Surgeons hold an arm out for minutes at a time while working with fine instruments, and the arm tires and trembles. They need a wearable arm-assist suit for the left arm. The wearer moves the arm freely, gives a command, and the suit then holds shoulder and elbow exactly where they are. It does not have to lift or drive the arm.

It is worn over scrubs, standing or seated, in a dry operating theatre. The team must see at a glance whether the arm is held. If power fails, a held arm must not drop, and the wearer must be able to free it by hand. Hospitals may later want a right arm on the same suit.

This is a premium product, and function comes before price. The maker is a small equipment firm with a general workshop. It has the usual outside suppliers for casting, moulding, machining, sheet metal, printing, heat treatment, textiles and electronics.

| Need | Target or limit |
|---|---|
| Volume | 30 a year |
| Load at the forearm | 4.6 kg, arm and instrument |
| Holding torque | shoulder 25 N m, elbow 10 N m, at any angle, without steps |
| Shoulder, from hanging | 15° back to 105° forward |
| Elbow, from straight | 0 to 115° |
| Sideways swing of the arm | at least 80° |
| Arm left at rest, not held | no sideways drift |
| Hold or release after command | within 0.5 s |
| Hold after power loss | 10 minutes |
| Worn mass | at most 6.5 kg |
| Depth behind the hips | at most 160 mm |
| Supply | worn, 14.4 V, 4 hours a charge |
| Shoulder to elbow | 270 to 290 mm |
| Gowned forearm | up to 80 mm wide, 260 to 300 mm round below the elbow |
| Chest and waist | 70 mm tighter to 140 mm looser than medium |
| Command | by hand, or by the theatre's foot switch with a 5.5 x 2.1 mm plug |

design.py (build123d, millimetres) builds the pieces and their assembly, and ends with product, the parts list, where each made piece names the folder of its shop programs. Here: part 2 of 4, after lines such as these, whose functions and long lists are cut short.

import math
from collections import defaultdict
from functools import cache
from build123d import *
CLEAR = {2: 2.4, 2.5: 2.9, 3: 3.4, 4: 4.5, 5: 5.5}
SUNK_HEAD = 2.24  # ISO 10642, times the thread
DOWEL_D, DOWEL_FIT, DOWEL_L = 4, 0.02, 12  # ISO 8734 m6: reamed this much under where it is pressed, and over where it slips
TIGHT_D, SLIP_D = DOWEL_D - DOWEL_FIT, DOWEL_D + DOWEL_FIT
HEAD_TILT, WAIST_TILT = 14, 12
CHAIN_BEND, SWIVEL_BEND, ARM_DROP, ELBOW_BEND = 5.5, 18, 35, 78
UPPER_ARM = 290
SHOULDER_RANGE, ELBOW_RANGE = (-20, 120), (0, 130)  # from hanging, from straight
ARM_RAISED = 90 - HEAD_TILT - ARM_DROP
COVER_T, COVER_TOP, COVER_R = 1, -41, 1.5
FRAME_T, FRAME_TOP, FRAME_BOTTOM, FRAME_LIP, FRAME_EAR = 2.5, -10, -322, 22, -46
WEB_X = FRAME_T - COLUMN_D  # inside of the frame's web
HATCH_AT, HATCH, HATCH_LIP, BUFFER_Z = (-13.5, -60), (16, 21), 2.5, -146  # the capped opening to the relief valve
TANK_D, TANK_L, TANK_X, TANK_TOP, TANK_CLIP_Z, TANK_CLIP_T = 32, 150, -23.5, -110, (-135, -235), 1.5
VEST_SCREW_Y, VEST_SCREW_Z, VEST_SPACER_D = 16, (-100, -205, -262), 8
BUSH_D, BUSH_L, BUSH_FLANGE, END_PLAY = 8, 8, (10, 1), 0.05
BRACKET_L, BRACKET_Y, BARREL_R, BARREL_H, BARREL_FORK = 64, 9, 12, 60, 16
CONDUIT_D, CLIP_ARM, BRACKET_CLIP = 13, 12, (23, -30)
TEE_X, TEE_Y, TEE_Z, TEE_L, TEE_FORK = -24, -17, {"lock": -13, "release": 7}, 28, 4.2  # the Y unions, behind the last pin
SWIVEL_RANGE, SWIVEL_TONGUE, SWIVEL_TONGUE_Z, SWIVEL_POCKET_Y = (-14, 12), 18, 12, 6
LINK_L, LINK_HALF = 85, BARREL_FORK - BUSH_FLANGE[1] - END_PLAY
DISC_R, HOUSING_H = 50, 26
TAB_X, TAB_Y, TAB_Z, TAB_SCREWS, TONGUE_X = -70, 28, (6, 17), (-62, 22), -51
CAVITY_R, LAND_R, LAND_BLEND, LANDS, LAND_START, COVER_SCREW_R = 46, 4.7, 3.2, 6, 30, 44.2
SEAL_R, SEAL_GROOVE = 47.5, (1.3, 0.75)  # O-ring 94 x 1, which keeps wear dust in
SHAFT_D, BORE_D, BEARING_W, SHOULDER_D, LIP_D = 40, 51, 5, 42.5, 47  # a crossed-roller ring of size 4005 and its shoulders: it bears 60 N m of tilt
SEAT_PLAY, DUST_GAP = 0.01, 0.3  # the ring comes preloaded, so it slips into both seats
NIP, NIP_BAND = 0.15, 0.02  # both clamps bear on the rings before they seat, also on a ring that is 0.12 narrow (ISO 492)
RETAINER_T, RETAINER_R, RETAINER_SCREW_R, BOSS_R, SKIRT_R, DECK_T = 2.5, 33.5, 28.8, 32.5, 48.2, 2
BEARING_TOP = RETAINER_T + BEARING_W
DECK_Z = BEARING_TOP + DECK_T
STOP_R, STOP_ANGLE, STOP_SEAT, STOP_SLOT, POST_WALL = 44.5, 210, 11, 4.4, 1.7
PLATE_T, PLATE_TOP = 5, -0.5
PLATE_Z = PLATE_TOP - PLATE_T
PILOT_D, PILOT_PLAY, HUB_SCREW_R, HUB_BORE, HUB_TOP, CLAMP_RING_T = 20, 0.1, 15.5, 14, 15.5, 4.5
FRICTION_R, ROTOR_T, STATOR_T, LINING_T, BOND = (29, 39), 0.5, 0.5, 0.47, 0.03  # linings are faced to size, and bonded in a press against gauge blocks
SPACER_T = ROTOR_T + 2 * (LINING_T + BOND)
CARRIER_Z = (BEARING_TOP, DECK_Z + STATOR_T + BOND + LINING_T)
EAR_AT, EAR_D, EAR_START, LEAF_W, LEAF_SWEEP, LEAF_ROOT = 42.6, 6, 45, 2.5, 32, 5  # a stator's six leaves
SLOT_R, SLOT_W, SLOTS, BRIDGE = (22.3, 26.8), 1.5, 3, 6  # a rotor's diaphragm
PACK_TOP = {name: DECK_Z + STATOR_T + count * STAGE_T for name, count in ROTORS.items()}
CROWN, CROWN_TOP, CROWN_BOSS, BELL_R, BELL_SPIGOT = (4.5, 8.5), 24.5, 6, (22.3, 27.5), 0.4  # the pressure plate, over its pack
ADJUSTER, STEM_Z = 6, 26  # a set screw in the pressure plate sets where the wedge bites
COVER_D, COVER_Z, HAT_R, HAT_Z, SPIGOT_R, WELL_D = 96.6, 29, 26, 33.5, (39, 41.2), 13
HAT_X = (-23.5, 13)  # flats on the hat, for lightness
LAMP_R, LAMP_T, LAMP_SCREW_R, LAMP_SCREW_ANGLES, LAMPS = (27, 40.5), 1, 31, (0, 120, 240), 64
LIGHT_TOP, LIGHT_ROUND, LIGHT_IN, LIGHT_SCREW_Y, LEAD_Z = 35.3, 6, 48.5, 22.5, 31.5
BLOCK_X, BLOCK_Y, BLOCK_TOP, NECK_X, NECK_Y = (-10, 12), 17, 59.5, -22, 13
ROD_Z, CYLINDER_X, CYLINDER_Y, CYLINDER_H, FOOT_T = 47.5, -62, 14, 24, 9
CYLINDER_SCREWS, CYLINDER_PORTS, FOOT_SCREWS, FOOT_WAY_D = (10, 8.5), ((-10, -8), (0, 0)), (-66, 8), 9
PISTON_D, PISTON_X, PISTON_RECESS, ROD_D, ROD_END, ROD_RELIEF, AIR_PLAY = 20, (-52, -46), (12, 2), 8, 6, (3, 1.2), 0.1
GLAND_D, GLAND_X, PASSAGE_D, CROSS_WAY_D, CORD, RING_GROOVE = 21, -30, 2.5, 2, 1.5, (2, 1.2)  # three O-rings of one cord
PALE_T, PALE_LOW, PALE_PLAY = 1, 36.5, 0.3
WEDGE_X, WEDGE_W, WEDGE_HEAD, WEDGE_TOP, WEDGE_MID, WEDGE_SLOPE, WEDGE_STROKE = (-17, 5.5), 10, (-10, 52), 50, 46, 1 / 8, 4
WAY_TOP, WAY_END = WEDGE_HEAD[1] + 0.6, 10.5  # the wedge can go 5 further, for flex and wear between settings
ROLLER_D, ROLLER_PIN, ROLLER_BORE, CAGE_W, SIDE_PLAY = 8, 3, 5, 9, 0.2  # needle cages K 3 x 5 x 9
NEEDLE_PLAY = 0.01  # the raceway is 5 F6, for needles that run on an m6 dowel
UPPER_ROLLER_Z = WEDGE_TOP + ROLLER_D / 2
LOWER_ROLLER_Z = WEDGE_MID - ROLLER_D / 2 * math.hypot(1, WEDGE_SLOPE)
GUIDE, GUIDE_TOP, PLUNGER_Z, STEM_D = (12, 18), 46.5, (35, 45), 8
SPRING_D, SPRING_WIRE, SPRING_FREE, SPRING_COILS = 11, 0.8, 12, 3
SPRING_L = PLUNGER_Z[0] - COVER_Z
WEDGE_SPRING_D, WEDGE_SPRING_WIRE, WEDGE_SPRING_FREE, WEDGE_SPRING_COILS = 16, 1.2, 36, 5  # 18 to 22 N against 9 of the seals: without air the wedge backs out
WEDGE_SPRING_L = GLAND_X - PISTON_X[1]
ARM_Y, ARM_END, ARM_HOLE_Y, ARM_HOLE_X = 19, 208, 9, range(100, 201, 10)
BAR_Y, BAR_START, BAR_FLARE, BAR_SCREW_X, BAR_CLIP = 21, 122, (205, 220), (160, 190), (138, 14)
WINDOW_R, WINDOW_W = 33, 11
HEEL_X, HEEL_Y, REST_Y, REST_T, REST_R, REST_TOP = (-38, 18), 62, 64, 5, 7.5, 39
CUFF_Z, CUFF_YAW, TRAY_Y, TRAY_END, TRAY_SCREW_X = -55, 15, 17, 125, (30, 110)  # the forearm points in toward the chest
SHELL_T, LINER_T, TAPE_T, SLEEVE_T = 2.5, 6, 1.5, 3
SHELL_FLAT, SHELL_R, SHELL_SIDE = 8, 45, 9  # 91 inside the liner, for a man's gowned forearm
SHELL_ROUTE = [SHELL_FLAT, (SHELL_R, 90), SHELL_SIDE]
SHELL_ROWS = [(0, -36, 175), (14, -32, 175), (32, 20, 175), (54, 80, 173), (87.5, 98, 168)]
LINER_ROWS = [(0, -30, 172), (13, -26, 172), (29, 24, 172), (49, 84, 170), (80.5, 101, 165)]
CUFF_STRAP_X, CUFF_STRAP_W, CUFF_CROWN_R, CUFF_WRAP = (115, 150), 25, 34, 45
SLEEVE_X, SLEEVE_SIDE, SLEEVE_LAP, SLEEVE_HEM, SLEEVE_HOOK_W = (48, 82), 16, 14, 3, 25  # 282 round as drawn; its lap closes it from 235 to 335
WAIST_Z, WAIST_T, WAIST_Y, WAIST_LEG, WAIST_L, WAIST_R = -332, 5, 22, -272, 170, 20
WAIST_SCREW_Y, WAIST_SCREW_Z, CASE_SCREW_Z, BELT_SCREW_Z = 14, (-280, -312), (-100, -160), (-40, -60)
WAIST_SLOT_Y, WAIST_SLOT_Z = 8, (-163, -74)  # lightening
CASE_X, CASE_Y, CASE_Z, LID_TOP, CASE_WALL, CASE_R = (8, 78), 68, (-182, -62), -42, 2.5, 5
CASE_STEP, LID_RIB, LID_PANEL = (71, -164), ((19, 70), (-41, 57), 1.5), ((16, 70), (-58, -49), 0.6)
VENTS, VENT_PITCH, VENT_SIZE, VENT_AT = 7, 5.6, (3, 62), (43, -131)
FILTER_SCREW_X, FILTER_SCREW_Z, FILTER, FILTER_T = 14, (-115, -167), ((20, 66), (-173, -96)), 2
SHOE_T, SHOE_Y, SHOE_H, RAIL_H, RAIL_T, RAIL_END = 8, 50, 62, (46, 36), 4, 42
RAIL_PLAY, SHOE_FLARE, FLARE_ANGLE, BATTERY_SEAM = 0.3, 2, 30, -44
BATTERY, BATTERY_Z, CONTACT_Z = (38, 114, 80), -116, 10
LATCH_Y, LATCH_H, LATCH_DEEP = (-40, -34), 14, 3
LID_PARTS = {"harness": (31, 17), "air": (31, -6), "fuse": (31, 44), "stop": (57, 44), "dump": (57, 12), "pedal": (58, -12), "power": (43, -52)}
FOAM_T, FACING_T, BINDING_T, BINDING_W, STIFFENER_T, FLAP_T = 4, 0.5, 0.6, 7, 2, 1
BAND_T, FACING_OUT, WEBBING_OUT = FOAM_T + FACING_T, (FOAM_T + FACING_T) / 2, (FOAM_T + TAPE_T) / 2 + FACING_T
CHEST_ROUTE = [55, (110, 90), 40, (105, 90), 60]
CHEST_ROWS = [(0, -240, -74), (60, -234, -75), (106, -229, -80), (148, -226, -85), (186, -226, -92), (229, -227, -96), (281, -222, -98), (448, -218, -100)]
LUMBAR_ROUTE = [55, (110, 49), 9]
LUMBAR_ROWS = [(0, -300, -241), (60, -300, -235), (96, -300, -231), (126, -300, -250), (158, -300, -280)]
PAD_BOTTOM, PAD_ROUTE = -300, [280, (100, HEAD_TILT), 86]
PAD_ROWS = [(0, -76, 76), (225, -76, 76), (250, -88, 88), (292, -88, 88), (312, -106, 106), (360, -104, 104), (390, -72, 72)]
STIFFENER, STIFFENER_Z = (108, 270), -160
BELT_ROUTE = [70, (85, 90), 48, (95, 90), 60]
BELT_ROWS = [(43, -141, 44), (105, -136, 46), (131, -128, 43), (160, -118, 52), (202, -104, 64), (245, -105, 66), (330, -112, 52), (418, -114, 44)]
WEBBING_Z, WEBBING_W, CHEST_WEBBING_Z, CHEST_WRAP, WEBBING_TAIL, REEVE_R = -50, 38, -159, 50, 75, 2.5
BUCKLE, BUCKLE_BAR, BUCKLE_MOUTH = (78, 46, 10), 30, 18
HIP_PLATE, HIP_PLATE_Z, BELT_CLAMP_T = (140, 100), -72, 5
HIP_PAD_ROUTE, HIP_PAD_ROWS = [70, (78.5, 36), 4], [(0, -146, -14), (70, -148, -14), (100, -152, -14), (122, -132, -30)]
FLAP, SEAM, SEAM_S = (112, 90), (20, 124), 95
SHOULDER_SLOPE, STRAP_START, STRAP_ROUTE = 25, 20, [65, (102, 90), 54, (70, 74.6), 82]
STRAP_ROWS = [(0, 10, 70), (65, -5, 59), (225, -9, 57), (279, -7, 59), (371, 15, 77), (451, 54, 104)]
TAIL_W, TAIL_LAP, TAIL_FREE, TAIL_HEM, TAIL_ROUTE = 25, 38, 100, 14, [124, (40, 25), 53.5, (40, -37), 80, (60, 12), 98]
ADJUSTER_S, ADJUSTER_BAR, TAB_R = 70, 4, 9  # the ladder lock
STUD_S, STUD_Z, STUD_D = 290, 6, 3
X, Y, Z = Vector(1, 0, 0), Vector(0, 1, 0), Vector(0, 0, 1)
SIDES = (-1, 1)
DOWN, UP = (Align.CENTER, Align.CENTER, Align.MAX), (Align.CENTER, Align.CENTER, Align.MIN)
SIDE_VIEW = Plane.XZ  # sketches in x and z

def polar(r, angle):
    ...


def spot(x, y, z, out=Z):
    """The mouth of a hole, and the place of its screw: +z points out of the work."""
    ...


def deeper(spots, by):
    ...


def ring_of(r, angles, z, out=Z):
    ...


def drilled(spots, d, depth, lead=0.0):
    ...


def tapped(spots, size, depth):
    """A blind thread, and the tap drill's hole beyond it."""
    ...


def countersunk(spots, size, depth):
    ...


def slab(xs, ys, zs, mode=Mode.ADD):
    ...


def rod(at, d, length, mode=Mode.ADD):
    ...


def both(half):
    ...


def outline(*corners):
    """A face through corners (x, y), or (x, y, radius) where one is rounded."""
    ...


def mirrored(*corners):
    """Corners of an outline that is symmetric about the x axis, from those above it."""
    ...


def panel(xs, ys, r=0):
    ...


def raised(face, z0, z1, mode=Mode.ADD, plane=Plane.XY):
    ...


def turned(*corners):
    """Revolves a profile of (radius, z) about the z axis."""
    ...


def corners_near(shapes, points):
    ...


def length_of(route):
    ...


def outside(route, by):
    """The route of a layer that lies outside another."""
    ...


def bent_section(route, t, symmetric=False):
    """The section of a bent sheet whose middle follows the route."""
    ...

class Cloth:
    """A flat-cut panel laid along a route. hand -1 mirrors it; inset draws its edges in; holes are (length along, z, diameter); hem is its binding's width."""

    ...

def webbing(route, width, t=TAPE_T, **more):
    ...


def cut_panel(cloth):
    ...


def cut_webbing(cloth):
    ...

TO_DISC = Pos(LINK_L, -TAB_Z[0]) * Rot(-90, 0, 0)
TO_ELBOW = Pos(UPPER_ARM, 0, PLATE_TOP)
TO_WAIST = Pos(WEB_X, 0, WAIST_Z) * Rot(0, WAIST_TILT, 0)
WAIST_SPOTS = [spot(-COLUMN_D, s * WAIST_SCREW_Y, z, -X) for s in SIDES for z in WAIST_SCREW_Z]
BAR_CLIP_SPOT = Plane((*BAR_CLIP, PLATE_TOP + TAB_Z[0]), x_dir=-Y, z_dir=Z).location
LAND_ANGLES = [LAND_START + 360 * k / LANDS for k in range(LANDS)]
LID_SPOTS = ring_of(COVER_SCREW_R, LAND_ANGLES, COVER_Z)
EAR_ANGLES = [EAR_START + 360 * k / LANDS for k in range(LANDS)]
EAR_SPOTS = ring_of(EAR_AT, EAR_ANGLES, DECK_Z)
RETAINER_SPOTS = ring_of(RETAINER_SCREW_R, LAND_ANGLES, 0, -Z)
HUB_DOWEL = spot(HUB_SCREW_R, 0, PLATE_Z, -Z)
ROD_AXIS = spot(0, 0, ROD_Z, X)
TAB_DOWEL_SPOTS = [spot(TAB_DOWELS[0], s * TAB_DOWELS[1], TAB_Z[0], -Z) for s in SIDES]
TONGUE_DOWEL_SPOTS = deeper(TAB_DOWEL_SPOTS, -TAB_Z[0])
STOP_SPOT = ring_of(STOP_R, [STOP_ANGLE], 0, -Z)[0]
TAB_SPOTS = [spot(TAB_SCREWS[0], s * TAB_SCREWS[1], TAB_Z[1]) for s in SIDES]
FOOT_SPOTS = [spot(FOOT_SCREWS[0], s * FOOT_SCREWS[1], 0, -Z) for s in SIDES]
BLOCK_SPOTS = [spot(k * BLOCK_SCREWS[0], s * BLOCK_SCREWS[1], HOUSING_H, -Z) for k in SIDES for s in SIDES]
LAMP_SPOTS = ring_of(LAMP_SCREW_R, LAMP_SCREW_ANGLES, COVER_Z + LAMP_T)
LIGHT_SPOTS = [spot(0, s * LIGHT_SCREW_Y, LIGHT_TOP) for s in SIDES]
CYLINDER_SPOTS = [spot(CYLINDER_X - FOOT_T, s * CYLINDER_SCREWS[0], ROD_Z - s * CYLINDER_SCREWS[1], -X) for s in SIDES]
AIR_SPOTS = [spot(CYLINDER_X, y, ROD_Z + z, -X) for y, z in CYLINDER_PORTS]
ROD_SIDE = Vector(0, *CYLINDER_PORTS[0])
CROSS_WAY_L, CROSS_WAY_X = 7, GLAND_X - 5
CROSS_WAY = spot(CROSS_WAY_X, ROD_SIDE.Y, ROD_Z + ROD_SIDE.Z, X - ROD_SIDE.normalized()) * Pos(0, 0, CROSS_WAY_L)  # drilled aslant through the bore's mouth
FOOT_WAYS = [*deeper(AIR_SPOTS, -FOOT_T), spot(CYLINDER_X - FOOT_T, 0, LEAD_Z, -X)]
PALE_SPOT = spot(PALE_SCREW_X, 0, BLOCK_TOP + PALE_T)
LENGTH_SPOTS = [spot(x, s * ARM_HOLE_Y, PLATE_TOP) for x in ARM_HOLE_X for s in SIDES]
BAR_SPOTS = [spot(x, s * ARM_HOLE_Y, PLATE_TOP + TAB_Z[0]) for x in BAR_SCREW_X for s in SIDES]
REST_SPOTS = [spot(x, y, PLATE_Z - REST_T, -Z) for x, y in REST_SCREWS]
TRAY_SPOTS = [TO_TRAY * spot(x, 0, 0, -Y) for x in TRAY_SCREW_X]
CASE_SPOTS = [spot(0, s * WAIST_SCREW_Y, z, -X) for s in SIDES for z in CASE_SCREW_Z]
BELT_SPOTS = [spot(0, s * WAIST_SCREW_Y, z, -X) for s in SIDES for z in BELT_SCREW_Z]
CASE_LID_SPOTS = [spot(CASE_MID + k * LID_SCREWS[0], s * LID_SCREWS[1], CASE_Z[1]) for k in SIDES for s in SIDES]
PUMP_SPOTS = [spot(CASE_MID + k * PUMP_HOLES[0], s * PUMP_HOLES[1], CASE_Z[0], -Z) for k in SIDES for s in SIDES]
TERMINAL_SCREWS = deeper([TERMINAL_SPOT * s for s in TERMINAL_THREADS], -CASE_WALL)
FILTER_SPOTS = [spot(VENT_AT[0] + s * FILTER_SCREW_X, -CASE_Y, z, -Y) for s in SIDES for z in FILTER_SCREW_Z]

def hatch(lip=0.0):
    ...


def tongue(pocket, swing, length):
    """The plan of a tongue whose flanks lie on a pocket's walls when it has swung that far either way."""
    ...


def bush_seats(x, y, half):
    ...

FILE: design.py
@cache
def make_shoulder_link():
    half, plate = LINK_HALF, (BARREL_R + 1, LINK_L + TONGUE_X)
    middle, swing = 180 + SWIVEL_BEND + sum(SWIVEL_RANGE) / 2, (SWIVEL_RANGE[1] - SWIVEL_RANGE[0]) / 2
    with BuildPart() as p:
        with BuildSketch() as plan:
            Circle(BARREL_R)
            add(panel((0, plate[1]), (-TAB_Z[0], 0)))
            fillet(corners_near(plan.vertices(), [(BARREL_R, 0), (BARREL_R - 2, -TAB_Z[0])]), 3.1)
        raised(plan.sketch, -half, half)
        slab(plate, (-TAB_Z[0], 0), both(TAB_Y))
        with BuildSketch() as stop:  # it ends the swivel's range in the bracket's pocket
            Circle(BARREL_R)
            add(tongue(SWIVEL_POCKET_Y, swing, SWIVEL_TONGUE), rotation=middle)
            fillet(corners_near(stop.vertices(), [polar(BARREL_R, middle + s * 16) for s in SIDES]), 3.1)
        raised(stop.sketch, *both(SWIVEL_TONGUE_Z))
        bush_seats(0, 0, half)
        drilled([TO_DISC * s for s in deeper(TAB_SPOTS, TAB_Z[1] - TAB_Z[0])], 4, TAB_Z[0])
        countersunk([TO_DISC * s for s in FOOT_SPOTS], 4, TAB_Z[0])
        drilled([TO_DISC * s for s in TONGUE_DOWEL_SPOTS], TIGHT_D, TAB_Z[0])
    return p.part


# ---------------------------------------------------------------- disc joint, the same at shoulder and elbow but for its pack and pressure plate
def hub_spots(z):
    return ring_of(HUB_SCREW_R, LAND_ANGLES, z)


def cavity(r, lands):
    """A round room with lands (angle, radius) on its wall."""
    with BuildSketch() as s:
        add(Circle(r, mode=Mode.PRIVATE), rotation=lands[0][0])
        for angle, land in lands:
            with PolarLocations(r, 1, angle):
                Circle(land, mode=Mode.SUBTRACT)
        fillet(s.vertices(), LAND_BLEND)
    return s.sketch


@cache
def make_joint_housing():
    stop = (STOP_ANGLE, SKIRT_R - STOP_R + DOWEL_D / 2 + POST_WALL)
    ears = [(angle, SKIRT_R - EAR_AT + 1.5 + POST_WALL) for angle in EAR_ANGLES]
    boss = RETAINER_T + NIP
    with BuildPart() as p:
        Cylinder(DISC_R, HOUSING_H, align=UP)
        with BuildSketch() as tab:
            Circle(DISC_R)
            add(outline(*mirrored((TAB_X, TAB_Y, 5), (0, TAB_Y))))
            fillet(corners_near(tab.vertices(), [(-math.sqrt(DISC_R**2 - TAB_Y**2), s * TAB_Y) for s in SIDES]), 7)
        raised(tab.sketch, *TAB_Z)
        raised(cavity(CAVITY_R, [(angle, LAND_R) for angle in LAND_ANGLES]), DECK_Z, HOUSING_H, Mode.SUBTRACT)
        raised(cavity(SKIRT_R, [stop, *ears]), 0, BEARING_TOP, Mode.SUBTRACT)
        rod(Pos(0, 0, boss), 2 * BOSS_R, BEARING_TOP - boss)
        drilled([spot(0, 0, boss, -Z)], BORE_D, BEARING_TOP - boss, lead=0.4)
        rod(Pos(0, 0, BEARING_TOP), LIP_D, 0.5, Mode.SUBTRACT)
        drilled([Pos(0, 0, DECK_Z)], SHOULDER_D + 2 * DUST_GAP, DECK_T)
        with BuildSketch(Plane.XY.offset(HOUSING_H)):
            Circle(SEAL_R + SEAL_GROOVE[0] / 2)
            Circle(SEAL_R - SEAL_GROOVE[0] / 2, mode=Mode.SUBTRACT)
        extrude(amount=-SEAL_GROOVE[1], mode=Mode.SUBTRACT)
        tapped(deeper(LID_SPOTS, COVER_Z - HOUSING_H), 3, 6.5)
        drilled(EAR_SPOTS, 3, DECK_Z)
        drilled(deeper(RETAINER_SPOTS, boss), 3, DECK_Z - boss)
        drilled(TAB_SPOTS + [s * Pos(0, 0, -TAB_Z[0]) for s in FOOT_SPOTS], CLEAR[4], TAB_Z[1] - TAB_Z[0])
        drilled([STOP_SPOT], TIGHT_D, STOP_SEAT + 1)
        drilled(TAB_DOWEL_SPOTS, SLIP_D, DOWEL_L / 2 + 1.2)
    return p.part


@cache
def make_bearing_retainer():
    with BuildPart() as p:
        Cylinder(RETAINER_R, RETAINER_T, align=UP)
        Hole(LIP_D / 2)
        countersunk(RETAINER_SPOTS, 3, RETAINER_T)
    return p.part


SEAT_R = (SHAFT_D - SEAT_PLAY) / 2
HUB_PROFILE = [(PILOT_D / 2 - 0.4, HUB_TOP), (PILOT_D / 2, HUB_TOP - 0.4), (PILOT_D / 2, BEARING_TOP - NIP), (SEAT_R - 0.4, BEARING_TOP - NIP), (SEAT_R, BEARING_TOP - NIP - 0.4), (SEAT_R, RETAINER_T), (SHOULDER_D / 2, RETAINER_T)]
HUB_BACK = [(PILOT_D / 2 - 0.4, PLATE_Z), (PILOT_D / 2, PLATE_Z + 0.4), (PILOT_D / 2, PLATE_TOP), (SHOULDER_D / 2, PLATE_TOP)]


@cache
def make_hub():
    """A hex key reaches the adjuster through its bore"""
    with BuildPart() as p:
        turned((HUB_BORE / 2, HUB_TOP), *HUB_PROFILE, *HUB_BACK[::-1], (HUB_BORE / 2, PLATE_Z))
        drilled(hub_spots(BEARING_TOP), CLEAR[4], BEARING_TOP - PLATE_TOP)
        drilled(deeper([HUB_DOWEL], PLATE_T), SLIP_D, BEARING_TOP - PLATE_TOP)
    return p.part


def hub_ring(t, sunk=False):
    """One of the rings between which six screws clamp the rotors to hub and link plate"""
    with BuildPart() as p:
        Cylinder(SHOULDER_D / 2, t, align=UP)
        Hole((PILOT_D + PILOT_PLAY) / 2)
        countersunk(hub_spots(t), 4, t) if sunk else drilled(hub_spots(t), CLEAR[4], t)
    return p.part


@cache
def make_disc_carrier():
    return hub_ring(CARRIER_Z[1] - CARRIER_Z[0])


@cache
def make_rotor_spacer():
    return hub_ring(SPACER_T)


@cache
def make_clamp_ring():
    return hub_ring(CLAMP_RING_T, sunk=True)


@cache
def make_stator_plate():
    with BuildPart() as p:
        with BuildSketch():
            Circle(FRICTION_R[1])
            for angle in EAR_ANGLES:
                SlotArc(Edge.make_circle(EAR_AT, start_angle=angle, end_angle=angle + LEAF_SWEEP), LEAF_W)
            with PolarLocations(EAR_AT + LEAF_W / 2, LANDS, EAR_START + LEAF_SWEEP):
                Rectangle(EAR_D, LEAF_ROOT, align=(Align.MAX, Align.CENTER))
            with PolarLocations(EAR_AT, LANDS, EAR_START):
                Circle(EAR_D / 2)
                Circle(1.6, mode=Mode.SUBTRACT)
            Circle(FRICTION_R[0], mode=Mode.SUBTRACT)
        extrude(amount=STATOR_T)
    return p.part


@cache
def make_lining():
    with BuildPart() as p:
        Cylinder(FRICTION_R[1], LINING_T, align=UP)
        Hole(FRICTION_R[0])
    return p.part


@cache
def make_rotor_disc():
    with BuildPart() as p:
        with BuildSketch():
            Circle(FRICTION_R[1])
            Circle((PILOT_D + PILOT_PLAY) / 2, mode=Mode.SUBTRACT)
            for row, r in enumerate(SLOT_R):
                half = 180 / SLOTS - math.degrees((BRIDGE + SLOT_W) / 2 / r)
                with PolarLocations(0, SLOTS, row * 180 / SLOTS):
                    SlotArc(Edge.make_circle(r, start_angle=90 - half, end_angle=90 + half), SLOT_W, mode=Mode.SUBTRACT)
        extrude(amount=ROTOR_T)
        drilled(hub_spots(ROTOR_T), CLEAR[4], ROTOR_T)
    return p.part


def bell_profile(low):
    top = low + CROWN[1]
    boss = [(CROWN_BOSS - 0.4, CROWN_TOP), (CROWN_BOSS, CROWN_TOP - 0.4), (CROWN_BOSS, top)] * (top < CROWN_TOP)
    return [*boss, (2 * CROWN_BOSS, top), (BELL_R[0] + 1.7, top - 1.5), (FRICTION_R[0] + 2, low + 2.5), (FRICTION_R[1], low + 2), (FRICTION_R[1], low)]


def bell_inside(low):
    return [(BELL_R[1], low - BELL_SPIGOT), (BELL_R[0], low + CROWN[0])]


def bell_spigot(low):
    return [(FRICTION_R[0] - 0.15, low - BELL_SPIGOT), (FRICTION_R[0] - 0.15, low)]


def pressure_plate(low):
    """A bell that reaches over the clamp ring, bonded to the top stator, whose leaves guide it"""
    with BuildPart() as p:
        turned((ADJUSTER / 2, CROWN_TOP), *bell_profile(low), *bell_spigot(low)[::-1], *bell_inside(low), (ADJUSTER / 2, low + CROWN[0]))
    return p.part


@cache
def make_shoulder_pressure_plate():
    return pressure_plate(PACK_TOP["shoulder"])


@cache
def make_elbow_pressure_plate():
    return pressure_plate(PACK_TOP["elbow"])


COVER_PROFILE = [(HAT_R - 0.4, HAT_Z), (HAT_R, HAT_Z - 0.4), (HAT_R, COVER_Z), (COVER_D / 2 - 0.4, COVER_Z), (COVER_D / 2, COVER_Z - 0.4), (COVER_D / 2, HOUSING_H)]
SPIGOT_PROFILE = [(SPIGOT_R[1] - 0.3, HOUSING_H - 1), (SPIGOT_R[1], HOUSING_H - 0.7), (SPIGOT_R[1], HOUSING_H)]


@cache
def make_joint_cover():
    with BuildPart() as p:
        turned((0, HAT_Z), *COVER_PROFILE, *SPIGOT_PROFILE[::-1], (SPIGOT_R[0], HOUSING_H - 1), (SPIGOT_R[0], HOUSING_H), (0, HOUSING_H))
        for x, s in zip(HAT_X, SIDES):
            slab((x, s * DISC_R), both(HAT_R), (COVER_Z, HAT_Z), Mode.SUBTRACT)
        drilled([Pos(0, 0, HAT_Z)], WELL_D, HAT_Z - COVER_Z)
        drilled([Pos(0, 0, COVER_Z)], STEM_D + 0.5, COVER_Z - HOUSING_H)
        drilled(LID_SPOTS, CLEAR[3], COVER_Z - HOUSING_H)
        drilled(deeper(LAMP_SPOTS, LAMP_T), 2, COVER_Z - HOUSING_H)
        drilled(deeper(LIGHT_SPOTS, LIGHT_TOP - HAT_Z), 3, HAT_Z - HOUSING_H)
        countersunk(BLOCK_SPOTS, 3, HAT_Z - HOUSING_H)
    return p.part


@cache
def make_lamp_board():
    with BuildPart() as p:
        Cylinder(LAMP_R[1], LAMP_T, align=UP)
        Hole(LAMP_R[0])
        drilled(ring_of(LAMP_SCREW_R, LAMP_SCREW_ANGLES, LAMP_T), 2.2, LAMP_T)
    return p.part


LIGHT_INSIDE = [(LIGHT_IN, HOUSING_H), (LIGHT_IN, HAT_Z - 4), (LIGHT_IN - 4, HAT_Z)]


@cache
def make_light_cover():
    with BuildPart() as p:
        turned((0, LIGHT_TOP), (DISC_R, LIGHT_TOP, LIGHT_ROUND), (DISC_R, HOUSING_H), *LIGHT_INSIDE, (0, HAT_Z))
        window = outline(*mirrored((NECK_X - 1, NECK_Y + 0.7, 1.6), (BLOCK_X[0] - 2, NECK_Y + 0.7), (BLOCK_X[0] - 0.3, BLOCK_Y + 0.3, 1.6), (BLOCK_X[1] + 0.3, BLOCK_Y + 0.3, 1.6)))
        raised(window, HAT_Z, LIGHT_TOP, Mode.SUBTRACT)
        slab((-DISC_R - 1, -LAMP_R[1] - 1.5), both(2), (HOUSING_H, HAT_Z - 0.3), Mode.SUBTRACT)  # way for the lamp lead
        drilled(LIGHT_SPOTS, CLEAR[3], LIGHT_TOP - HAT_Z)
    return p.part


@cache
def make_lock_block():
    way = WEDGE_W / 2 + SIDE_PLAY
    with BuildPart() as p:
        raised(outline(*mirrored((NECK_X, NECK_Y), (BLOCK_X[0] - 2, NECK_Y, 3.2), (BLOCK_X[0], BLOCK_Y, 1), (BLOCK_X[1], BLOCK_Y, 1.6))), HAT_Z, BLOCK_TOP)
        raised(panel((NECK_X - 5, WAY_END), both(way), 2.2), HAT_Z, WAY_TOP, Mode.SUBTRACT)  # way of the wedge
        raised(panel(both(ROLLER_D / 2 + 3.5), both(way), 3.2), HAT_Z, UPPER_ROLLER_Z + ROLLER_D / 2 + 0.4, Mode.SUBTRACT)
        raised(panel(both(GUIDE[0] / 2), both(GUIDE[1] / 2), 2.2), HAT_Z, GUIDE_TOP, Mode.SUBTRACT)
        drilled([spot(0, BLOCK_Y, UPPER_ROLLER_Z, Y)], ROLLER_PIN - DOWEL_FIT, 2 * BLOCK_Y)
        tapped(deeper(BLOCK_SPOTS, HAT_Z - HOUSING_H), 3, 7.5)
        tapped(deeper(CYLINDER_SPOTS, NECK_X - CYLINDER_X + FOOT_T), 3, 7)
        drilled(deeper([PALE_SPOT], PALE_T), 3, BLOCK_TOP - WAY_TOP)
    return p.part


@cache
def make_wedge():
    (back, tip), (head_x, head_z) = WEDGE_X, WEDGE_HEAD
    with BuildPart() as p:
        side = outline((back, WEDGE_MID + back * WEDGE_SLOPE), (tip, WEDGE_MID + tip * WEDGE_SLOPE, 0.5), (tip, WEDGE_TOP, 0.5), (head_x + 1, WEDGE_TOP, 2.2), (head_x - 0.5, head_z), (back, head_z))
        raised(side, *both(WEDGE_W / 2), plane=SIDE_VIEW)
        tapped([spot(back, 0, ROD_Z, -X)], 4, 6.5)
    return p.part


@cache
def make_roller():
    with BuildPart() as p:
        Cylinder(ROLLER_D / 2, WEDGE_W)
        chamfer(p.edges().filter_by(GeomType.CIRCLE), 0.4)
        Hole((ROLLER_BORE + NEEDLE_PLAY) / 2)
    return p.part


@cache
def make_plunger():
    with BuildPart() as p:
        raised(panel(both(GUIDE[0] / 2 - 0.05), both(GUIDE[1] / 2 - 0.05), 2.4), *PLUNGER_Z)
        rod(Pos(0, 0, STEM_Z), STEM_D, PLUNGER_Z[0] - STEM_Z)
        slab(both(GUIDE[0]), both(WEDGE_W / 2 + SIDE_PLAY), (LOWER_ROLLER_Z - ROLLER_D / 2 - 0.3, PLUNGER_Z[1]), Mode.SUBTRACT)
        drilled([spot(0, GUIDE[1] / 2, LOWER_ROLLER_Z, Y)], ROLLER_PIN - DOWEL_FIT, GUIDE[1])
    return p.part


def coil_spring(d, wire, length):
    with BuildPart() as p:
        Cylinder(d / 2, length, align=UP)
        Hole(d / 2 - wire)
    return p.part


@cache
def make_return_spring():
    return coil_spring(SPRING_D, SPRING_WIRE, SPRING_L)


@cache
def make_wedge_spring():
    return coil_spring(WEDGE_SPRING_D, WEDGE_SPRING_WIRE, WEDGE_SPRING_L)


@cache
def make_cylinder_body():
    """Both ports are in its back; a passage in one corner leads to the rod side"""
    mouth = ROD_AXIS * Pos(0, 0, NECK_X)
    with BuildPart() as p:
        raised(panel(both(CYLINDER_Y), (ROD_Z - CYLINDER_H / 2, ROD_Z + CYLINDER_H / 2), 2), CYLINDER_X, NECK_X, plane=Plane.YZ)
        drilled([mouth], GLAND_D, NECK_X - GLAND_X, lead=0.4)
        drilled([ROD_AXIS * Pos(0, 0, GLAND_X)], PISTON_D, GLAND_X - PISTON_X[0] + WEDGE_STROKE, lead=0.25)
        drilled(deeper(CYLINDER_SPOTS, FOOT_T), CLEAR[3], NECK_X - CYLINDER_X)
        drilled(AIR_SPOTS[1:], 5, PISTON_X[0] - WEDGE_STROKE - CYLINDER_X)
        tapped(AIR_SPOTS[:1], 5, 5.5)
        drilled(AIR_SPOTS[:1], PASSAGE_D, CROSS_WAY_X + 1 - CYLINDER_X)
        drilled([CROSS_WAY], CROSS_WAY_D, CROSS_WAY_L)
    return p.part


def ring_groove(r, at, inside=False):
    """Corners of an O-ring's groove in a face of that radius, falling along the axis."""
    (low, high), root = (at + z for z in both(RING_GROOVE[0] / 2)), r + RING_GROOVE[1] * (1 if inside else -1)
    return (r, high), (root, high), (root, low), (r, low)


PISTON_R, PISTON_SEAL, GLAND_R, GLAND_SEAL = (PISTON_D - AIR_PLAY) / 2, sum(PISTON_X) / 2, (GLAND_D - AIR_PLAY / 2) / 2, (GLAND_X + NECK_X) / 2
ROD_PROFILE = [(1.5, WEDGE_X[0] + ROD_END), (2, WEDGE_X[0] + ROD_END - 0.5), (2, WEDGE_X[0]), (ROD_D / 2 - 0.5, WEDGE_X[0]), (ROD_D / 2, WEDGE_X[0] - 1),
               (ROD_D / 2, PISTON_X[1]), (PISTON_R - 0.3, PISTON_X[1]), (PISTON_R, PISTON_X[1] - 0.3)]


@cache
def make_cylinder_rod():
    """Piston and rod, with an M4 end for the wedge"""
    back, (recess, deep) = PISTON_X[0], PISTON_RECESS
    with BuildPart() as p:
        turned((0, WEDGE_X[0] + ROD_END), *ROD_PROFILE, *ring_groove(PISTON_R, PISTON_SEAL), (PISTON_R, back + 0.3), (PISTON_R - 0.3, back), (recess / 2, back), (recess / 2, back + deep), (0, back + deep))
        revolve(Plane.XZ * panel((ROD_RELIEF[0] / 2, ROD_D / 2), (WEDGE_X[0], WEDGE_X[0] + ROD_RELIEF[1])), Axis.Z, mode=Mode.SUBTRACT)
    return p.part


@cache
def make_cylinder_gland():
    """Guides the rod; the lock block keeps it in its seat"""
    bore = (ROD_D + AIR_PLAY) / 2
    with BuildPart() as p:
        turned((bore, NECK_X), (GLAND_R, NECK_X), *ring_groove(GLAND_R, GLAND_SEAL), (GLAND_R, GLAND_X), (bore + 0.4, GLAND_X), (bore, GLAND_X + 0.4), *ring_groove(bore, GLAND_SEAL, inside=True)[::-1])
    return p.part


@cache
def make_cylinder_foot():
    with BuildPart() as p:
        raised(outline((-CYLINDER_Y, TAB_Z[1]), (CYLINDER_Y, TAB_Z[1]), (CYLINDER_Y, BLOCK_TOP, 2), (-CYLINDER_Y, BLOCK_TOP, 2)), CYLINDER_X - FOOT_T, CYLINDER_X, plane=Plane.YZ)
        drilled(CYLINDER_SPOTS, CLEAR[3], FOOT_T)
        drilled(FOOT_WAYS[1:], FOOT_WAY_D, FOOT_T)
        notch = Pos(ROD_SIDE.Y, ROD_Z + ROD_SIDE.Z) * panel((-CYLINDER_Y, FOOT_WAY_D / 2), both(FOOT_WAY_D / 2), 4)
        raised(notch, CYLINDER_X - FOOT_T, CYLINDER_X, Mode.SUBTRACT, Plane.YZ)
        tapped(deeper(FOOT_SPOTS, TAB_Z[1]), 4, 9)
    return p.part


@cache
def make_cylinder_cover():
    with BuildPart() as p:
        section = bent_section([CYLINDER_Y + PALE_PLAY - PALE_T, (1.5 * PALE_T, 90), BLOCK_TOP - PALE_T - PALE_LOW], PALE_T, symmetric=True)
        raised(section, CYLINDER_X - FOOT_T, BLOCK_X[0] - 1.6, plane=Plane((0, 0, BLOCK_TOP + PALE_T / 2), x_dir=-Y, z_dir=X))
        drilled([PALE_SPOT], CLEAR[3], PALE_T)
    return p.part


# ---------------------------------------------------------------- upper arm and forearm
def hub_end(swing, windows):
    """Cuts a link plate for the hub, and the slot in which the housing's dowel ends the range"""
    end_play = math.degrees((STOP_SLOT - DOWEL_D) / 2 / STOP_R)
    with BuildSketch() as cuts:
        Circle(PILOT_D / 2 + 0.01)
        SlotArc(Edge.make_circle(STOP_R, start_angle=STOP_ANGLE - swing[1] + end_play, end_angle=STOP_ANGLE - swing[0] - end_play), STOP_SLOT)
        for angle in windows:
            SlotArc(Edge.make_circle(WINDOW_R, start_angle=angle - 22, end_angle=angle + 22), WINDOW_W)
    return cuts.sketch


def hub_holes():
    drilled(hub_spots(PLATE_TOP), 4, PLATE_T)
    drilled([HUB_DOWEL], TIGHT_D, PLATE_T)


@cache
def make_upper_arm_plate():
    flank = 28
    touch = polar(DISC_R, 90 - flank)
    with BuildPart() as p:
        with BuildSketch() as plan:
            Circle(DISC_R)
            add(outline(*mirrored((touch.X, touch.Y), (touch.X + (touch.Y - ARM_Y) / math.tan(math.radians(flank)), ARM_Y, 90), (ARM_END, ARM_Y, 4))))
        raised(plan.sketch, PLATE_Z, PLATE_TOP)
        raised(hub_end([ARM_DROP + ARM_RAISED - a for a in SHOULDER_RANGE[::-1]], (90, 180, 270)), PLATE_Z, PLATE_TOP, Mode.SUBTRACT)
        hub_holes()
        drilled(LENGTH_SPOTS, 4, PLATE_T)  # the length is set from 260 to 300, in steps of 10
    return p.part


@cache
def make_upper_arm_bar():
    with BuildPart() as p:
        raised(outline(*mirrored((BAR_START, BAR_Y, 4), (BAR_FLARE[0], BAR_Y, 15), (BAR_FLARE[1], TAB_Y, 8), (UPPER_ARM + TONGUE_X, TAB_Y, 3))), PLATE_TOP, PLATE_TOP + TAB_Z[0])
        drilled(BAR_SPOTS, CLEAR[4], TAB_Z[0])
        drilled([BAR_CLIP_SPOT], 3, TAB_Z[0])
        drilled([TO_ELBOW * s for s in deeper(TAB_SPOTS, TAB_Z[1] - TAB_Z[0])], 4, TAB_Z[0])
        countersunk([TO_ELBOW * s for s in FOOT_SPOTS], 4, TAB_Z[0])
        drilled([TO_ELBOW * s for s in TONGUE_DOWEL_SPOTS], TIGHT_D, TAB_Z[0])
    return p.part


@cache
def make_forearm_plate():
    with BuildPart() as p:
        with BuildSketch() as plan:
            Circle(DISC_R)
            add(outline((HEEL_X[0] - 6, 20), (HEEL_X[1] + 26, 20), (HEEL_X[1], HEEL_Y, 4), (HEEL_X[0], HEEL_Y, 4)))
        raised(plan.sketch, PLATE_Z, PLATE_TOP)
        raised(hub_end([-a for a in ELBOW_RANGE[::-1]], (0, 180, 270)), PLATE_Z, PLATE_TOP, Mode.SUBTRACT)
        hub_holes()
        drilled(deeper(REST_SPOTS, REST_T), 4, PLATE_T)
    return p.part


@cache
def make_elbow_rest():
    start = PLATE_Z - REST_T - REST_R
    with BuildPart() as p:
        section = bent_section([REST_Y - REST_R - REST_TOP, (REST_R + REST_T / 2, 90), 5], REST_T)
        raised(section, -HEEL_X[1], -HEEL_X[0], plane=Plane((0, REST_TOP, PLATE_Z - REST_T / 2), x_dir=Y, z_dir=-X))
        yaw = math.radians(CUFF_YAW)
        edge = lambda x, side: (x, CUFF_Z + side * TRAY_Y / math.cos(yaw) - x * math.tan(yaw))
        tip = lambda side: (TRAY_END * math.cos(yaw) + side * TRAY_Y * math.sin(yaw))
        tray = outline((HEEL_X[0], start - 5), (HEEL_X[1], start - 5), (*edge(HEEL_X[1], 1), 16), (*edge(tip(1), 1), 10), (*edge(tip(-1), -1), 10), (*edge(HEEL_X[0], -1), 10))
        raised(tray, -REST_Y - REST_T, -REST_Y, plane=SIDE_VIEW)
        drilled(REST_SPOTS, CLEAR[4], REST_T)
        drilled(TRAY_SPOTS, 3, REST_T)
    return p.part


LINER_DROP, SLEEVE_DROP, HOOK_OUT = (SHELL_T + LINER_T) / 2, (SHELL_T + SLEEVE_T) / 2 + LINER_T, (SHELL_T + TAPE_T) / 2
SLEEVE_R, LAP_OUT, CUFF_STRAP_R = SHELL_R - SLEEVE_DROP, SLEEVE_T + TAPE_T, SHELL_R + HOOK_OUT + TAPE_T
SHELL = Cloth(SHELL_ROUTE, SHELL_ROWS, SHELL_T, symmetric=True, holes=[(0, x, CLEAR[3]) for x in TRAY_SCREW_X])
LINER = Cloth(outside(SHELL_ROUTE, -LINER_DROP), LINER_ROWS, LINER_T, symmetric=True, holes=[(0, x, 9) for x in TRAY_SCREW_X])
CUFF_STRAP = webbing([SHELL_FLAT + CUFF_STRAP_R - CUFF_CROWN_R, (CUFF_CROWN_R, 90), SHELL_SIDE, (CUFF_STRAP_R, CUFF_WRAP)], CUFF_STRAP_W, symmetric=True)  # loop tape
CUFF_HOOK = webbing([SHELL_SIDE, (SHELL_R + HOOK_OUT, CUFF_WRAP)], CUFF_STRAP_W)
SLEEVE_ROUTE = [SHELL_FLAT, *(leg for flat in (SLEEVE_SIDE, 2 * SHELL_FLAT, SLEEVE_SIDE + LAP_OUT, 2 * SHELL_FLAT) for leg in ((SLEEVE_R, 90), flat)), (SLEEVE_R + LAP_OUT, 90), SLEEVE_LAP]
SLEEVE = Cloth(SLEEVE_ROUTE, [(0, *SLEEVE_X), (length_of(SLEEVE_ROUTE), *SLEEVE_X)], SLEEVE_T, inset=BINDING_T, hem=SLEEVE_HEM)  # its outside is loop pile
SLEEVE_HOOK = webbing([SHELL_FLAT - SLEEVE_HEM - 1, (SLEEVE_R + LAP_OUT / 2, 90), SLEEVE_LAP - SLEEVE_HEM - 1], SLEEVE_HOOK_W)


@cache
def make_cuff_shell():
    return cut_panel(SHELL)


@cache
def make_cuff_liner():
    return cut_panel(LINER)


@cache
def make_cuff_strap():
    return cut_webbing(CUFF_STRAP)


@cache
def make_cuff_hook_tape():
    return cut_webbing(CUFF_HOOK)


@cache
def make_elbow_band():
    return cut_panel(SLEEVE)


@cache
def make_band_hook_tape():
    return cut_webbing(SLEEVE_HOOK)

# ---------------------------------------------------------------- waist unit
@cache
def make_waist_bracket():
    setback = WAIST_R * math.tan(math.radians(WAIST_TILT / 2))
    with BuildPart() as p:
        section = bent_section([WAIST_LEG - WAIST_Z - setback, (WAIST_R + WAIST_T / 2, WAIST_TILT), WAIST_L - setback], WAIST_T)
        raised(section, -WAIST_Y, WAIST_Y, plane=Plane((WEB_X + WAIST_T / 2, 0, WAIST_LEG), x_dir=-Z, z_dir=Y))
        drilled(deeper(WAIST_SPOTS, FRAME_T) + [TO_WAIST * s for s in BELT_SPOTS], 4, WAIST_T)
        drilled([TO_WAIST * s for s in CASE_SPOTS], CLEAR[4], WAIST_T)
        raised(panel(both(WAIST_SLOT_Y), WAIST_SLOT_Z, 6), 0, WAIST_T, Mode.SUBTRACT, Plane(TO_WAIST * Plane.YZ.location))
    return p.part


def case_plan(inset=0.0, back=CASE_X[1]):
    return panel((CASE_X[0] + inset, back - inset), both(CASE_Y - inset), CASE_R - inset)


def rail(play):
    """Section of the battery's T-rail, from the case's back."""
    wide, narrow = (h / 2 + play for h in RAIL_H)
    return Pos(CASE_X[1], BATTERY_Z) * outline(*mirrored((max(RAIL_PLAY - play, 0), wide), (RAIL_T + play, wide), (RAIL_T + play, narrow), (SHOE_T + 0.1, narrow)))


@cache
def make_waist_case():
    low, top = CASE_Z
    with BuildPart() as p:
        raised(case_plan(back=CASE_STEP[0]), low, top)
        fillet(p.edges().group_by(Axis.Z)[0], 2)
        raised(case_plan(), CASE_STEP[1], top)
        raised(case_plan(CASE_WALL, CASE_STEP[0]), low + CASE_WALL, top, Mode.SUBTRACT)
        raised(case_plan(CASE_WALL), CASE_STEP[1] + CASE_WALL, top, Mode.SUBTRACT)
        for s in CASE_LID_SPOTS:
            rod(s * Pos(0, 0, -14), 11, 14)
        for s in deeper(CASE_SPOTS, WAIST_T + 9):
            rod(s, 12, 9)
        raised(panel(both(SHOE_Y), (BATTERY_Z - SHOE_H / 2, BATTERY_Z + SHOE_H / 2), 4), CASE_X[1], CASE_X[1] + SHOE_T, plane=Plane.YZ)
        raised(rail(RAIL_PLAY), -RAIL_END - 6, SHOE_Y + 1, Mode.SUBTRACT, SIDE_VIEW)
        throat = SHOE_Y - SHOE_FLARE / math.tan(math.radians(FLARE_ANGLE))
        loft([SIDE_VIEW.offset(throat) * rail(RAIL_PLAY), SIDE_VIEW.offset(SHOE_Y) * rail(RAIL_PLAY + SHOE_FLARE)], ruled=True, mode=Mode.SUBTRACT)  # lead-in for the battery
        for round_it, mode in ((CASE_WALL, Mode.ADD), (0, Mode.SUBTRACT)):  # the pocket for the battery's latch
            half = LATCH_H / 2 + 1 + round_it
            slab((CASE_X[1] - LATCH_DEEP - round_it, CASE_X[1]), (LATCH_Y[0] - 0.3 - round_it, LATCH_Y[1] + 0.3 + round_it), (BATTERY_Z - half, BATTERY_Z + half), mode)
        drilled([spot(CASE_X[1], RAIL_END + 3, BATTERY_Z + s * CONTACT_Z, X) for s in SIDES], 3, CASE_WALL)  # battery leads
        with BuildSketch(Plane.XZ) as vents:
            with Locations(VENT_AT), GridLocations(VENT_PITCH, 0, VENTS, 1):
                SlotOverall(VENT_SIZE[1], VENT_SIZE[0], rotation=90)
        extrude(vents.sketch, amount=CASE_Y, both=True, mode=Mode.SUBTRACT)
        for s in deeper(FILTER_SPOTS, CASE_WALL):
            rod(s, 10, CASE_WALL)
        drilled(FILTER_SPOTS, CLEAR[3], CASE_WALL)
        drilled(CASE_LID_SPOTS, 4, 6)  # M3 inserts
        drilled(deeper(CASE_SPOTS, WAIST_T), 5, 7.5)  # M4 inserts
        drilled(PUMP_SPOTS, CLEAR[3], CASE_WALL)
    return p.part


@cache
def make_waist_lid():
    low = CASE_Z[1]
    on_top = lambda *names: [Pos(*LID_PARTS[n], LID_TOP) for n in names]
    with BuildPart() as p:
        raised(case_plan(), low, LID_TOP)
        fillet(p.edges().group_by(Axis.Z)[-1], CASE_R - 0.5)
        raised(case_plan(CASE_WALL), low, LID_TOP - CASE_WALL, Mode.SUBTRACT)
        for s in CASE_LID_SPOTS:
            rod(s, 10, LID_TOP - low - CASE_WALL)
        with BuildSketch() as rib:
            add(field := panel(*LID_RIB[:2], 6))
            offset(field, -LID_RIB[2], mode=Mode.SUBTRACT)
        raised(rib.sketch, LID_TOP, LID_TOP + LID_RIB[2])
        for s in SIDES:
            raised(panel(*LID_PANEL[:2], 2), s * CASE_Y - LID_PANEL[2], s * CASE_Y + LID_PANEL[2], Mode.SUBTRACT, SIDE_VIEW)
        drilled(TERMINAL_SCREWS, CLEAR[3], CASE_WALL)
        drilled(on_top("pedal"), 8.3, CASE_WALL)
        drilled(deeper(CASE_LID_SPOTS, low - LID_TOP), 6.4, LID_TOP - low - 3)
        drilled(deeper(CASE_LID_SPOTS, -3), CLEAR[3], 3)
        drilled(on_top("harness", "fuse", "air", "dump"), 12.3, CASE_WALL)
        drilled(on_top("stop"), 16.3, CASE_WALL)
        with Locations(*on_top("power")):
            Box(19.2, 12.9, CASE_WALL, align=DOWN, mode=Mode.SUBTRACT)
    return p.part


@cache
def make_vent_filter():
    """Lies behind the vents at the pump's intake"""
    with BuildPart() as p:
        raised(panel(*FILTER, 3), CASE_Y - CASE_WALL - FILTER_T, CASE_Y - CASE_WALL, plane=SIDE_VIEW)
        drilled(deeper(FILTER_SPOTS, CASE_WALL), 3.2, FILTER_T)
    return p.part


# ---------------------------------------------------------------- vest: nylon-faced foam, bound in blue
def vest_holes(rows, y, d):
    return [(s * y, z, d) for s in SIDES for z in rows]


def foam_panel(route, rows, **more):
    return Cloth(route, rows, FOAM_T, inset=BINDING_T, **more)


def reeved(route):
    """The end of a webbing that lies on a band: round the buckle's bar, and back on itself as a tail."""
    (r, _), flat = outside(route, WEBBING_OUT)[-2:]
    return [flat - BUCKLE_BAR, (REEVE_R, -180), flat - BUCKLE_BAR, (r + 2 * REEVE_R, -math.degrees(WEBBING_TAIL / r))]


CHEST_BAND = foam_panel(CHEST_ROUTE, CHEST_ROWS, symmetric=True, holes=vest_holes(VEST_SCREW_Z[:2], VEST_SCREW_Y, VEST_SPACER_D + 0.5))
LUMBAR_PANEL = foam_panel(LUMBAR_ROUTE, LUMBAR_ROWS, symmetric=True, holes=vest_holes(VEST_SCREW_Z[2:], VEST_SCREW_Y, VEST_SPACER_D + 0.5) + vest_holes(WAIST_SCREW_Z[:1], WAIST_SCREW_Y, 11))
BACK_PAD = foam_panel(PAD_ROUTE, PAD_ROWS, holes=[(z - PAD_BOTTOM, s * VEST_SCREW_Y, 10) for s in SIDES for z in VEST_SCREW_Z])
HIP_PAD = foam_panel(HIP_PAD_ROUTE, HIP_PAD_ROWS, symmetric=True, holes=vest_holes((*BELT_SCREW_Z, CASE_SCREW_Z[0]), WAIST_SCREW_Y, 10))
BELTS = {s: foam_panel(BELT_ROUTE, BELT_ROWS, hand=s) for s in SIDES}
STRAPS = {s: foam_panel(STRAP_ROUTE, STRAP_ROWS, hand=-s) for s in SIDES}
WAIST_WEBBING = webbing([*outside(BELT_ROUTE, WEBBING_OUT)[:-1], *reeved(BELT_ROUTE)], WEBBING_W, symmetric=True, holes=vest_holes([z - WEBBING_Z for z in BELT_SCREW_Z], WAIST_SCREW_Y, CLEAR[4]))
CHEST_WEBBING = webbing([(CHEST_ROUTE[-2][0] + WEBBING_OUT, CHEST_WRAP), *reeved(CHEST_ROUTE)], WEBBING_W)
TAIL_LOOP = [TAIL_FREE, (REEVE_R, -180)]
SHOULDER_WEBBING = webbing([*TAIL_LOOP, *TAIL_ROUTE, (REEVE_R, 180), TAIL_HEM], TAIL_W, holes=[(length_of(TAIL_LOOP) + STUD_S, s * STUD_Z, STUD_D) for s in SIDES])
ADJUSTER_TAB = webbing([ADJUSTER_S - ADJUSTER_BAR, (REEVE_R, -180), 10, (TAB_R, -30), 2, (TAB_R, 30), TAIL_LAP], TAIL_W)
SEAM_TAPE = webbing([1, (100, math.degrees((SEAM[0] / 2 - 1) / 100))], SEAM[1], FACING_T, symmetric=True)


@cache
def make_chest_band():
    return cut_panel(CHEST_BAND)


@cache
def make_chest_facing():
    return cut_panel(CHEST_BAND.facing())


@cache
def make_lumbar_panel():
    return cut_panel(LUMBAR_PANEL)


@cache
def make_lumbar_facing():
    return cut_panel(LUMBAR_PANEL.facing())


@cache
def make_back_pad():
    return cut_panel(BACK_PAD)


@cache
def make_back_pad_facing():
    return cut_panel(BACK_PAD.facing())


@cache
def make_hip_pad():
    return cut_panel(HIP_PAD)


@cache
def make_left_belt():
    return cut_panel(BELTS[-1])


@cache
def make_right_belt():
    return cut_panel(BELTS[1])


@cache
def make_left_belt_facing():
    return cut_panel(BELTS[-1].facing())


@cache
def make_right_belt_facing():
    return cut_panel(BELTS[1].facing())


@cache
def make_left_shoulder_strap():
    return cut_panel(STRAPS[-1])


@cache
def make_right_shoulder_strap():
    return cut_panel(STRAPS[1])


@cache
def make_left_strap_facing():
    return cut_panel(STRAPS[-1].facing())


@cache
def make_right_strap_facing():
    return cut_panel(STRAPS[1].facing())


@cache
def make_waist_webbing():
    return cut_webbing(WAIST_WEBBING)


@cache
def make_chest_webbing():
    return cut_webbing(CHEST_WEBBING)


@cache
def make_shoulder_webbing():
    return cut_webbing(SHOULDER_WEBBING)


@cache
def make_adjuster_tab():
    return cut_webbing(ADJUSTER_TAB)


@cache
def make_seam_tape():
    return cut_webbing(SEAM_TAPE)


def flat_panel(size, t, holes=(), r=10):
    with BuildPart() as p:
        raised(panel(both(size[0] / 2), both(size[1] / 2), r), 0, t)
        for x, y, d in holes:
            drilled([Pos(x, y, t)], d, t)
    return p.part


@cache
def make_back_stiffener():
    return flat_panel(STIFFENER, STIFFENER_T, vest_holes([z - STIFFENER_Z for z in VEST_SCREW_Z], VEST_SCREW_Y, CLEAR[4]))


@cache
def make_hip_stiffener():
    return flat_panel(HIP_PLATE, STIFFENER_T, vest_holes([z - HIP_PLATE_Z for z in BELT_SCREW_Z], WAIST_SCREW_Y, CLEAR[4]) + vest_holes([CASE_SCREW_Z[0] - HIP_PLATE_Z], WAIST_SCREW_Y, 9))


@cache
def make_belt_clamp():
    """Squeezes the waist webbing on the bracket, so that the belt's pull goes straight into metal"""
    return flat_panel((2 * WAIST_Y, WEBBING_W), BELT_CLAMP_T, [*vest_holes([z - WEBBING_Z for z in BELT_SCREW_Z], WAIST_SCREW_Y, CLEAR[4]), (0, 0, 20)], 3)


@cache
def make_closure_flap():
    """Lies behind a buckle, sewn to one side of the opening"""
    return flat_panel(FLAP, FLAP_T)


# ---------------------------------------------------------------- bought parts
@cache
def screw(standard, size, length):
    r, lead = size / 2, 0.11 * size
    head = {"ISO4762": [(r, 0), ({3: 2.75, 4: 3.5, 5: 4.25}.get(size), 0), ({3: 2.75, 4: 3.5, 5: 4.25}.get(size), size, 0.1 * size), (0, size)],
            "ISO7380": [(r, 0), (0.95 * size, 0), (0.95 * size, 0.08 * size), (0.75 * size, 0.37 * size), (0.39 * size, 0.55 * size), (0, 0.55 * size)],
            "ISO7045": [(r, 0), (size, 0), (size, 0.35 * size), (0.6 * size, 0.8 * size), (0, 0.8 * size)],
            "ISO10642": [(r, -0.62 * size), (SUNK_HEAD * r, 0), (0, 0)],
            "ISO4026": [(r, 0), (0, 0)]}[standard]
    with BuildPart() as p:
        turned((0, -length), (r - lead, -length), (r, lead - length), *head)
        with BuildSketch(Plane.XY.offset(head[-1][1])):
            RegularPolygon((0.4 if standard == "ISO4762" else 0.28) * size, 6, major_radius=False)
        extrude(amount=-0.4 * size, mode=Mode.SUBTRACT)
    return p.part


@cache
def revolved(*corners):
    with BuildPart() as p:
        turned(*corners)
    return p.part


def sleeve(bore, d, z0, z1):
    return revolved((bore / 2, z0), (d / 2, z0), (d / 2, z1), (bore / 2, z1))


def dowel(d, length):
    return revolved((0, 0), (0.4 * d, 0), (d / 2, 0.1 * d), (d / 2, length - 0.1 * d), (0.4 * d, length), (0, length))


@cache
def nut(size, across, height):
    with BuildPart() as p:
        with BuildSketch():
            RegularPolygon(across / 2, 6, major_radius=False)
            Circle(size / 2, mode=Mode.SUBTRACT)
        extrude(amount=height)
    return p.part


@cache
def open_ring(bore, d, t, mouth):
    """An E-clip."""
    with BuildPart() as p:
        Cylinder(d / 2, t, align=UP)
        Hole(bore / 2)
        slab((0, d), both(mouth / 2), (0, t), Mode.SUBTRACT)
    return p.part


@cache
def o_ring(bore, cord):
    with BuildPart() as p:
        Torus((bore + cord) / 2, cord / 2)
    return p.part


def bush():
    return revolved((3.02, 0), (BUSH_FLANGE[0] / 2, 0), (BUSH_FLANGE[0] / 2, -BUSH_FLANGE[1]), (BUSH_D / 2, -BUSH_FLANGE[1]), (BUSH_D / 2, -BUSH_L), (3.02, -BUSH_L))


def lead_bush():
    return revolved((3, 1), (5.5, 1), (5.5, 0), (4.8, 0), (4.8, -FOOT_T), (3, -FOOT_T))


def hub_plug():
    r = HUB_BORE / 2
    return revolved((0, 1), (r + 1.5, 1, 0.8), (r + 1.5, 0), (r, 0), (r, -5), (r - 1.5, -5), (r - 1.5, 0), (0, 0))


@cache
def hatch_cap():
    with BuildPart() as p:
        raised(hatch(HATCH_LIP), 0, 3)
        fillet(p.edges().group_by(Axis.Z)[-1], 2)
        raised(hatch(-0.15), -COVER_T - 0.2, 0)
        extrude(Plane.XY.offset(-COVER_T - 0.2) * hatch(0.4), amount=-2, taper=25)
        raised(hatch(-1.5), -COVER_T - 3, 1.5, Mode.SUBTRACT)
    return p.part


def reservoir_buffer():
    gap = TANK_X + TANK_D / 2 + COVER_T
    return revolved((1.5, 0), (5, 0), (5, gap), (0, gap), (0, -5), (1.5, -5))


def pedal_socket():
    return revolved((0, -13), (3.25, -13), (3.25, -8), (4, -8), (4, 0), (5, 0), (5, 2), (2.8, 2), (2.8, -7), (1, -7), (1, 1), (0, 1))


@cache
def lock_nut():
    with BuildPart() as p:
        add(nut(3, 5.5, 2.4))
        turned((1.5, 2.4), (2.6, 2.4), (2.2, 4), (1.5, 4))
    return p.part


def grommet():
    return revolved((3.5, 2), (7, 2), (7, 0), (5.5, 0), (5.5, -COVER_T), (6.1, -COVER_T), (5.3, -COVER_T - 2), (3.5, -COVER_T - 2))


STUD = 4  # length of the M5 stud on every air part
FITTING_L = 14


def air_part(d, length):
    """A round body on a hollow M5 stud."""
    return revolved((1.25, -STUD), (2.5, -STUD), (2.5, 0), (d / 2, 0), (d / 2, length, 1), (0, length), (0, 2), (1.25, 2))


def straight_fitting():
    return revolved((1.25, -STUD), (2.5, -STUD), (2.5, 0), (4, 0), (4, FITTING_L - 2), (3.4, FITTING_L - 2), (3.4, FITTING_L), (2, FITTING_L), (2, 3), (1.25, 3))


@cache
def y_union():
    """Sockets for 4 mm tube: one toward -x, two toward +x."""
    with BuildPart() as p:
        mouths = [spot(0, 0, 0, -X), *(spot(TEE_L, 0, s * TEE_FORK, X) for s in SIDES)]
        for mouth in deeper(mouths, TEE_L / 2):
            rod(mouth, 8, TEE_L / 2)
        raised(panel(both(4.2), both(TEE_FORK + 4.2), 4), TEE_L / 2 - 3, TEE_L / 2 + 3, plane=Plane.YZ)
        drilled(mouths, 4, TEE_L / 2)
        slab((TEE_L / 2 - 1, TEE_L / 2 + 1), both(1.5), both(TEE_FORK), Mode.SUBTRACT)
    return p.part


@cache
def conduit_clip():
    r = CONDUIT_D / 2
    with BuildPart() as p:
        rod(spot(CLIP_ARM, 5, r + 1, -Y), CONDUIT_D + 2, 10)
        slab((-4.5, CLIP_ARM), both(5), (0, 1))
        rod(spot(CLIP_ARM, 5, r + 1, -Y), CONDUIT_D, 10, Mode.SUBTRACT)
        drilled([Pos(0, 0, 1)], CLEAR[3], 1)
    return p.part


VALVE_H, VALVE_OUT = 30, 10


@cache
def valve():
    with BuildPart() as p:
        raised(panel(both(6), both(7), 1.5), 0, VALVE_H)
        rod(Pos(0, 0, -STUD), 5, STUD)
        rod(spot(0, -7, VALVE_OUT, -Y), 8, 5)
        drilled([spot(0, -12, VALVE_OUT, -Y)], 4, 8)
        drilled([spot(0, 0, -STUD, -Z)], 2.5, STUD + 3)
        slab(both(4), both(4), (VALVE_H, VALVE_H + 4))  # plug of its coil
    return p.part


def reservoir():
    r = TANK_D / 2
    return revolved((2.5, 0), (r, 0, 5), (r, -TANK_L, 5), (2.5, -TANK_L), (2.5, 5 - TANK_L), (r - 1, 5 - TANK_L), (r - 1, -5), (2.5, -5))


@cache
def reservoir_clip():
    axis = TANK_X - WEB_X
    with BuildPart() as p:
        rod(spot(0, 6, axis, -Y), TANK_D + 2, 12)
        slab(both(6), both(6), (0, 4))
        rod(spot(0, 6, axis, -Y), TANK_D, 12, Mode.SUBTRACT)
        slab(both(TANK_D), both(6), (axis + 6, axis + TANK_D), Mode.SUBTRACT)
        drilled([Pos(0, 0, 5)], 5.5, 5 - TANK_CLIP_T)
        drilled([Pos(0, 0, TANK_CLIP_T)], CLEAR[2.5], TANK_CLIP_T)
    return p.part
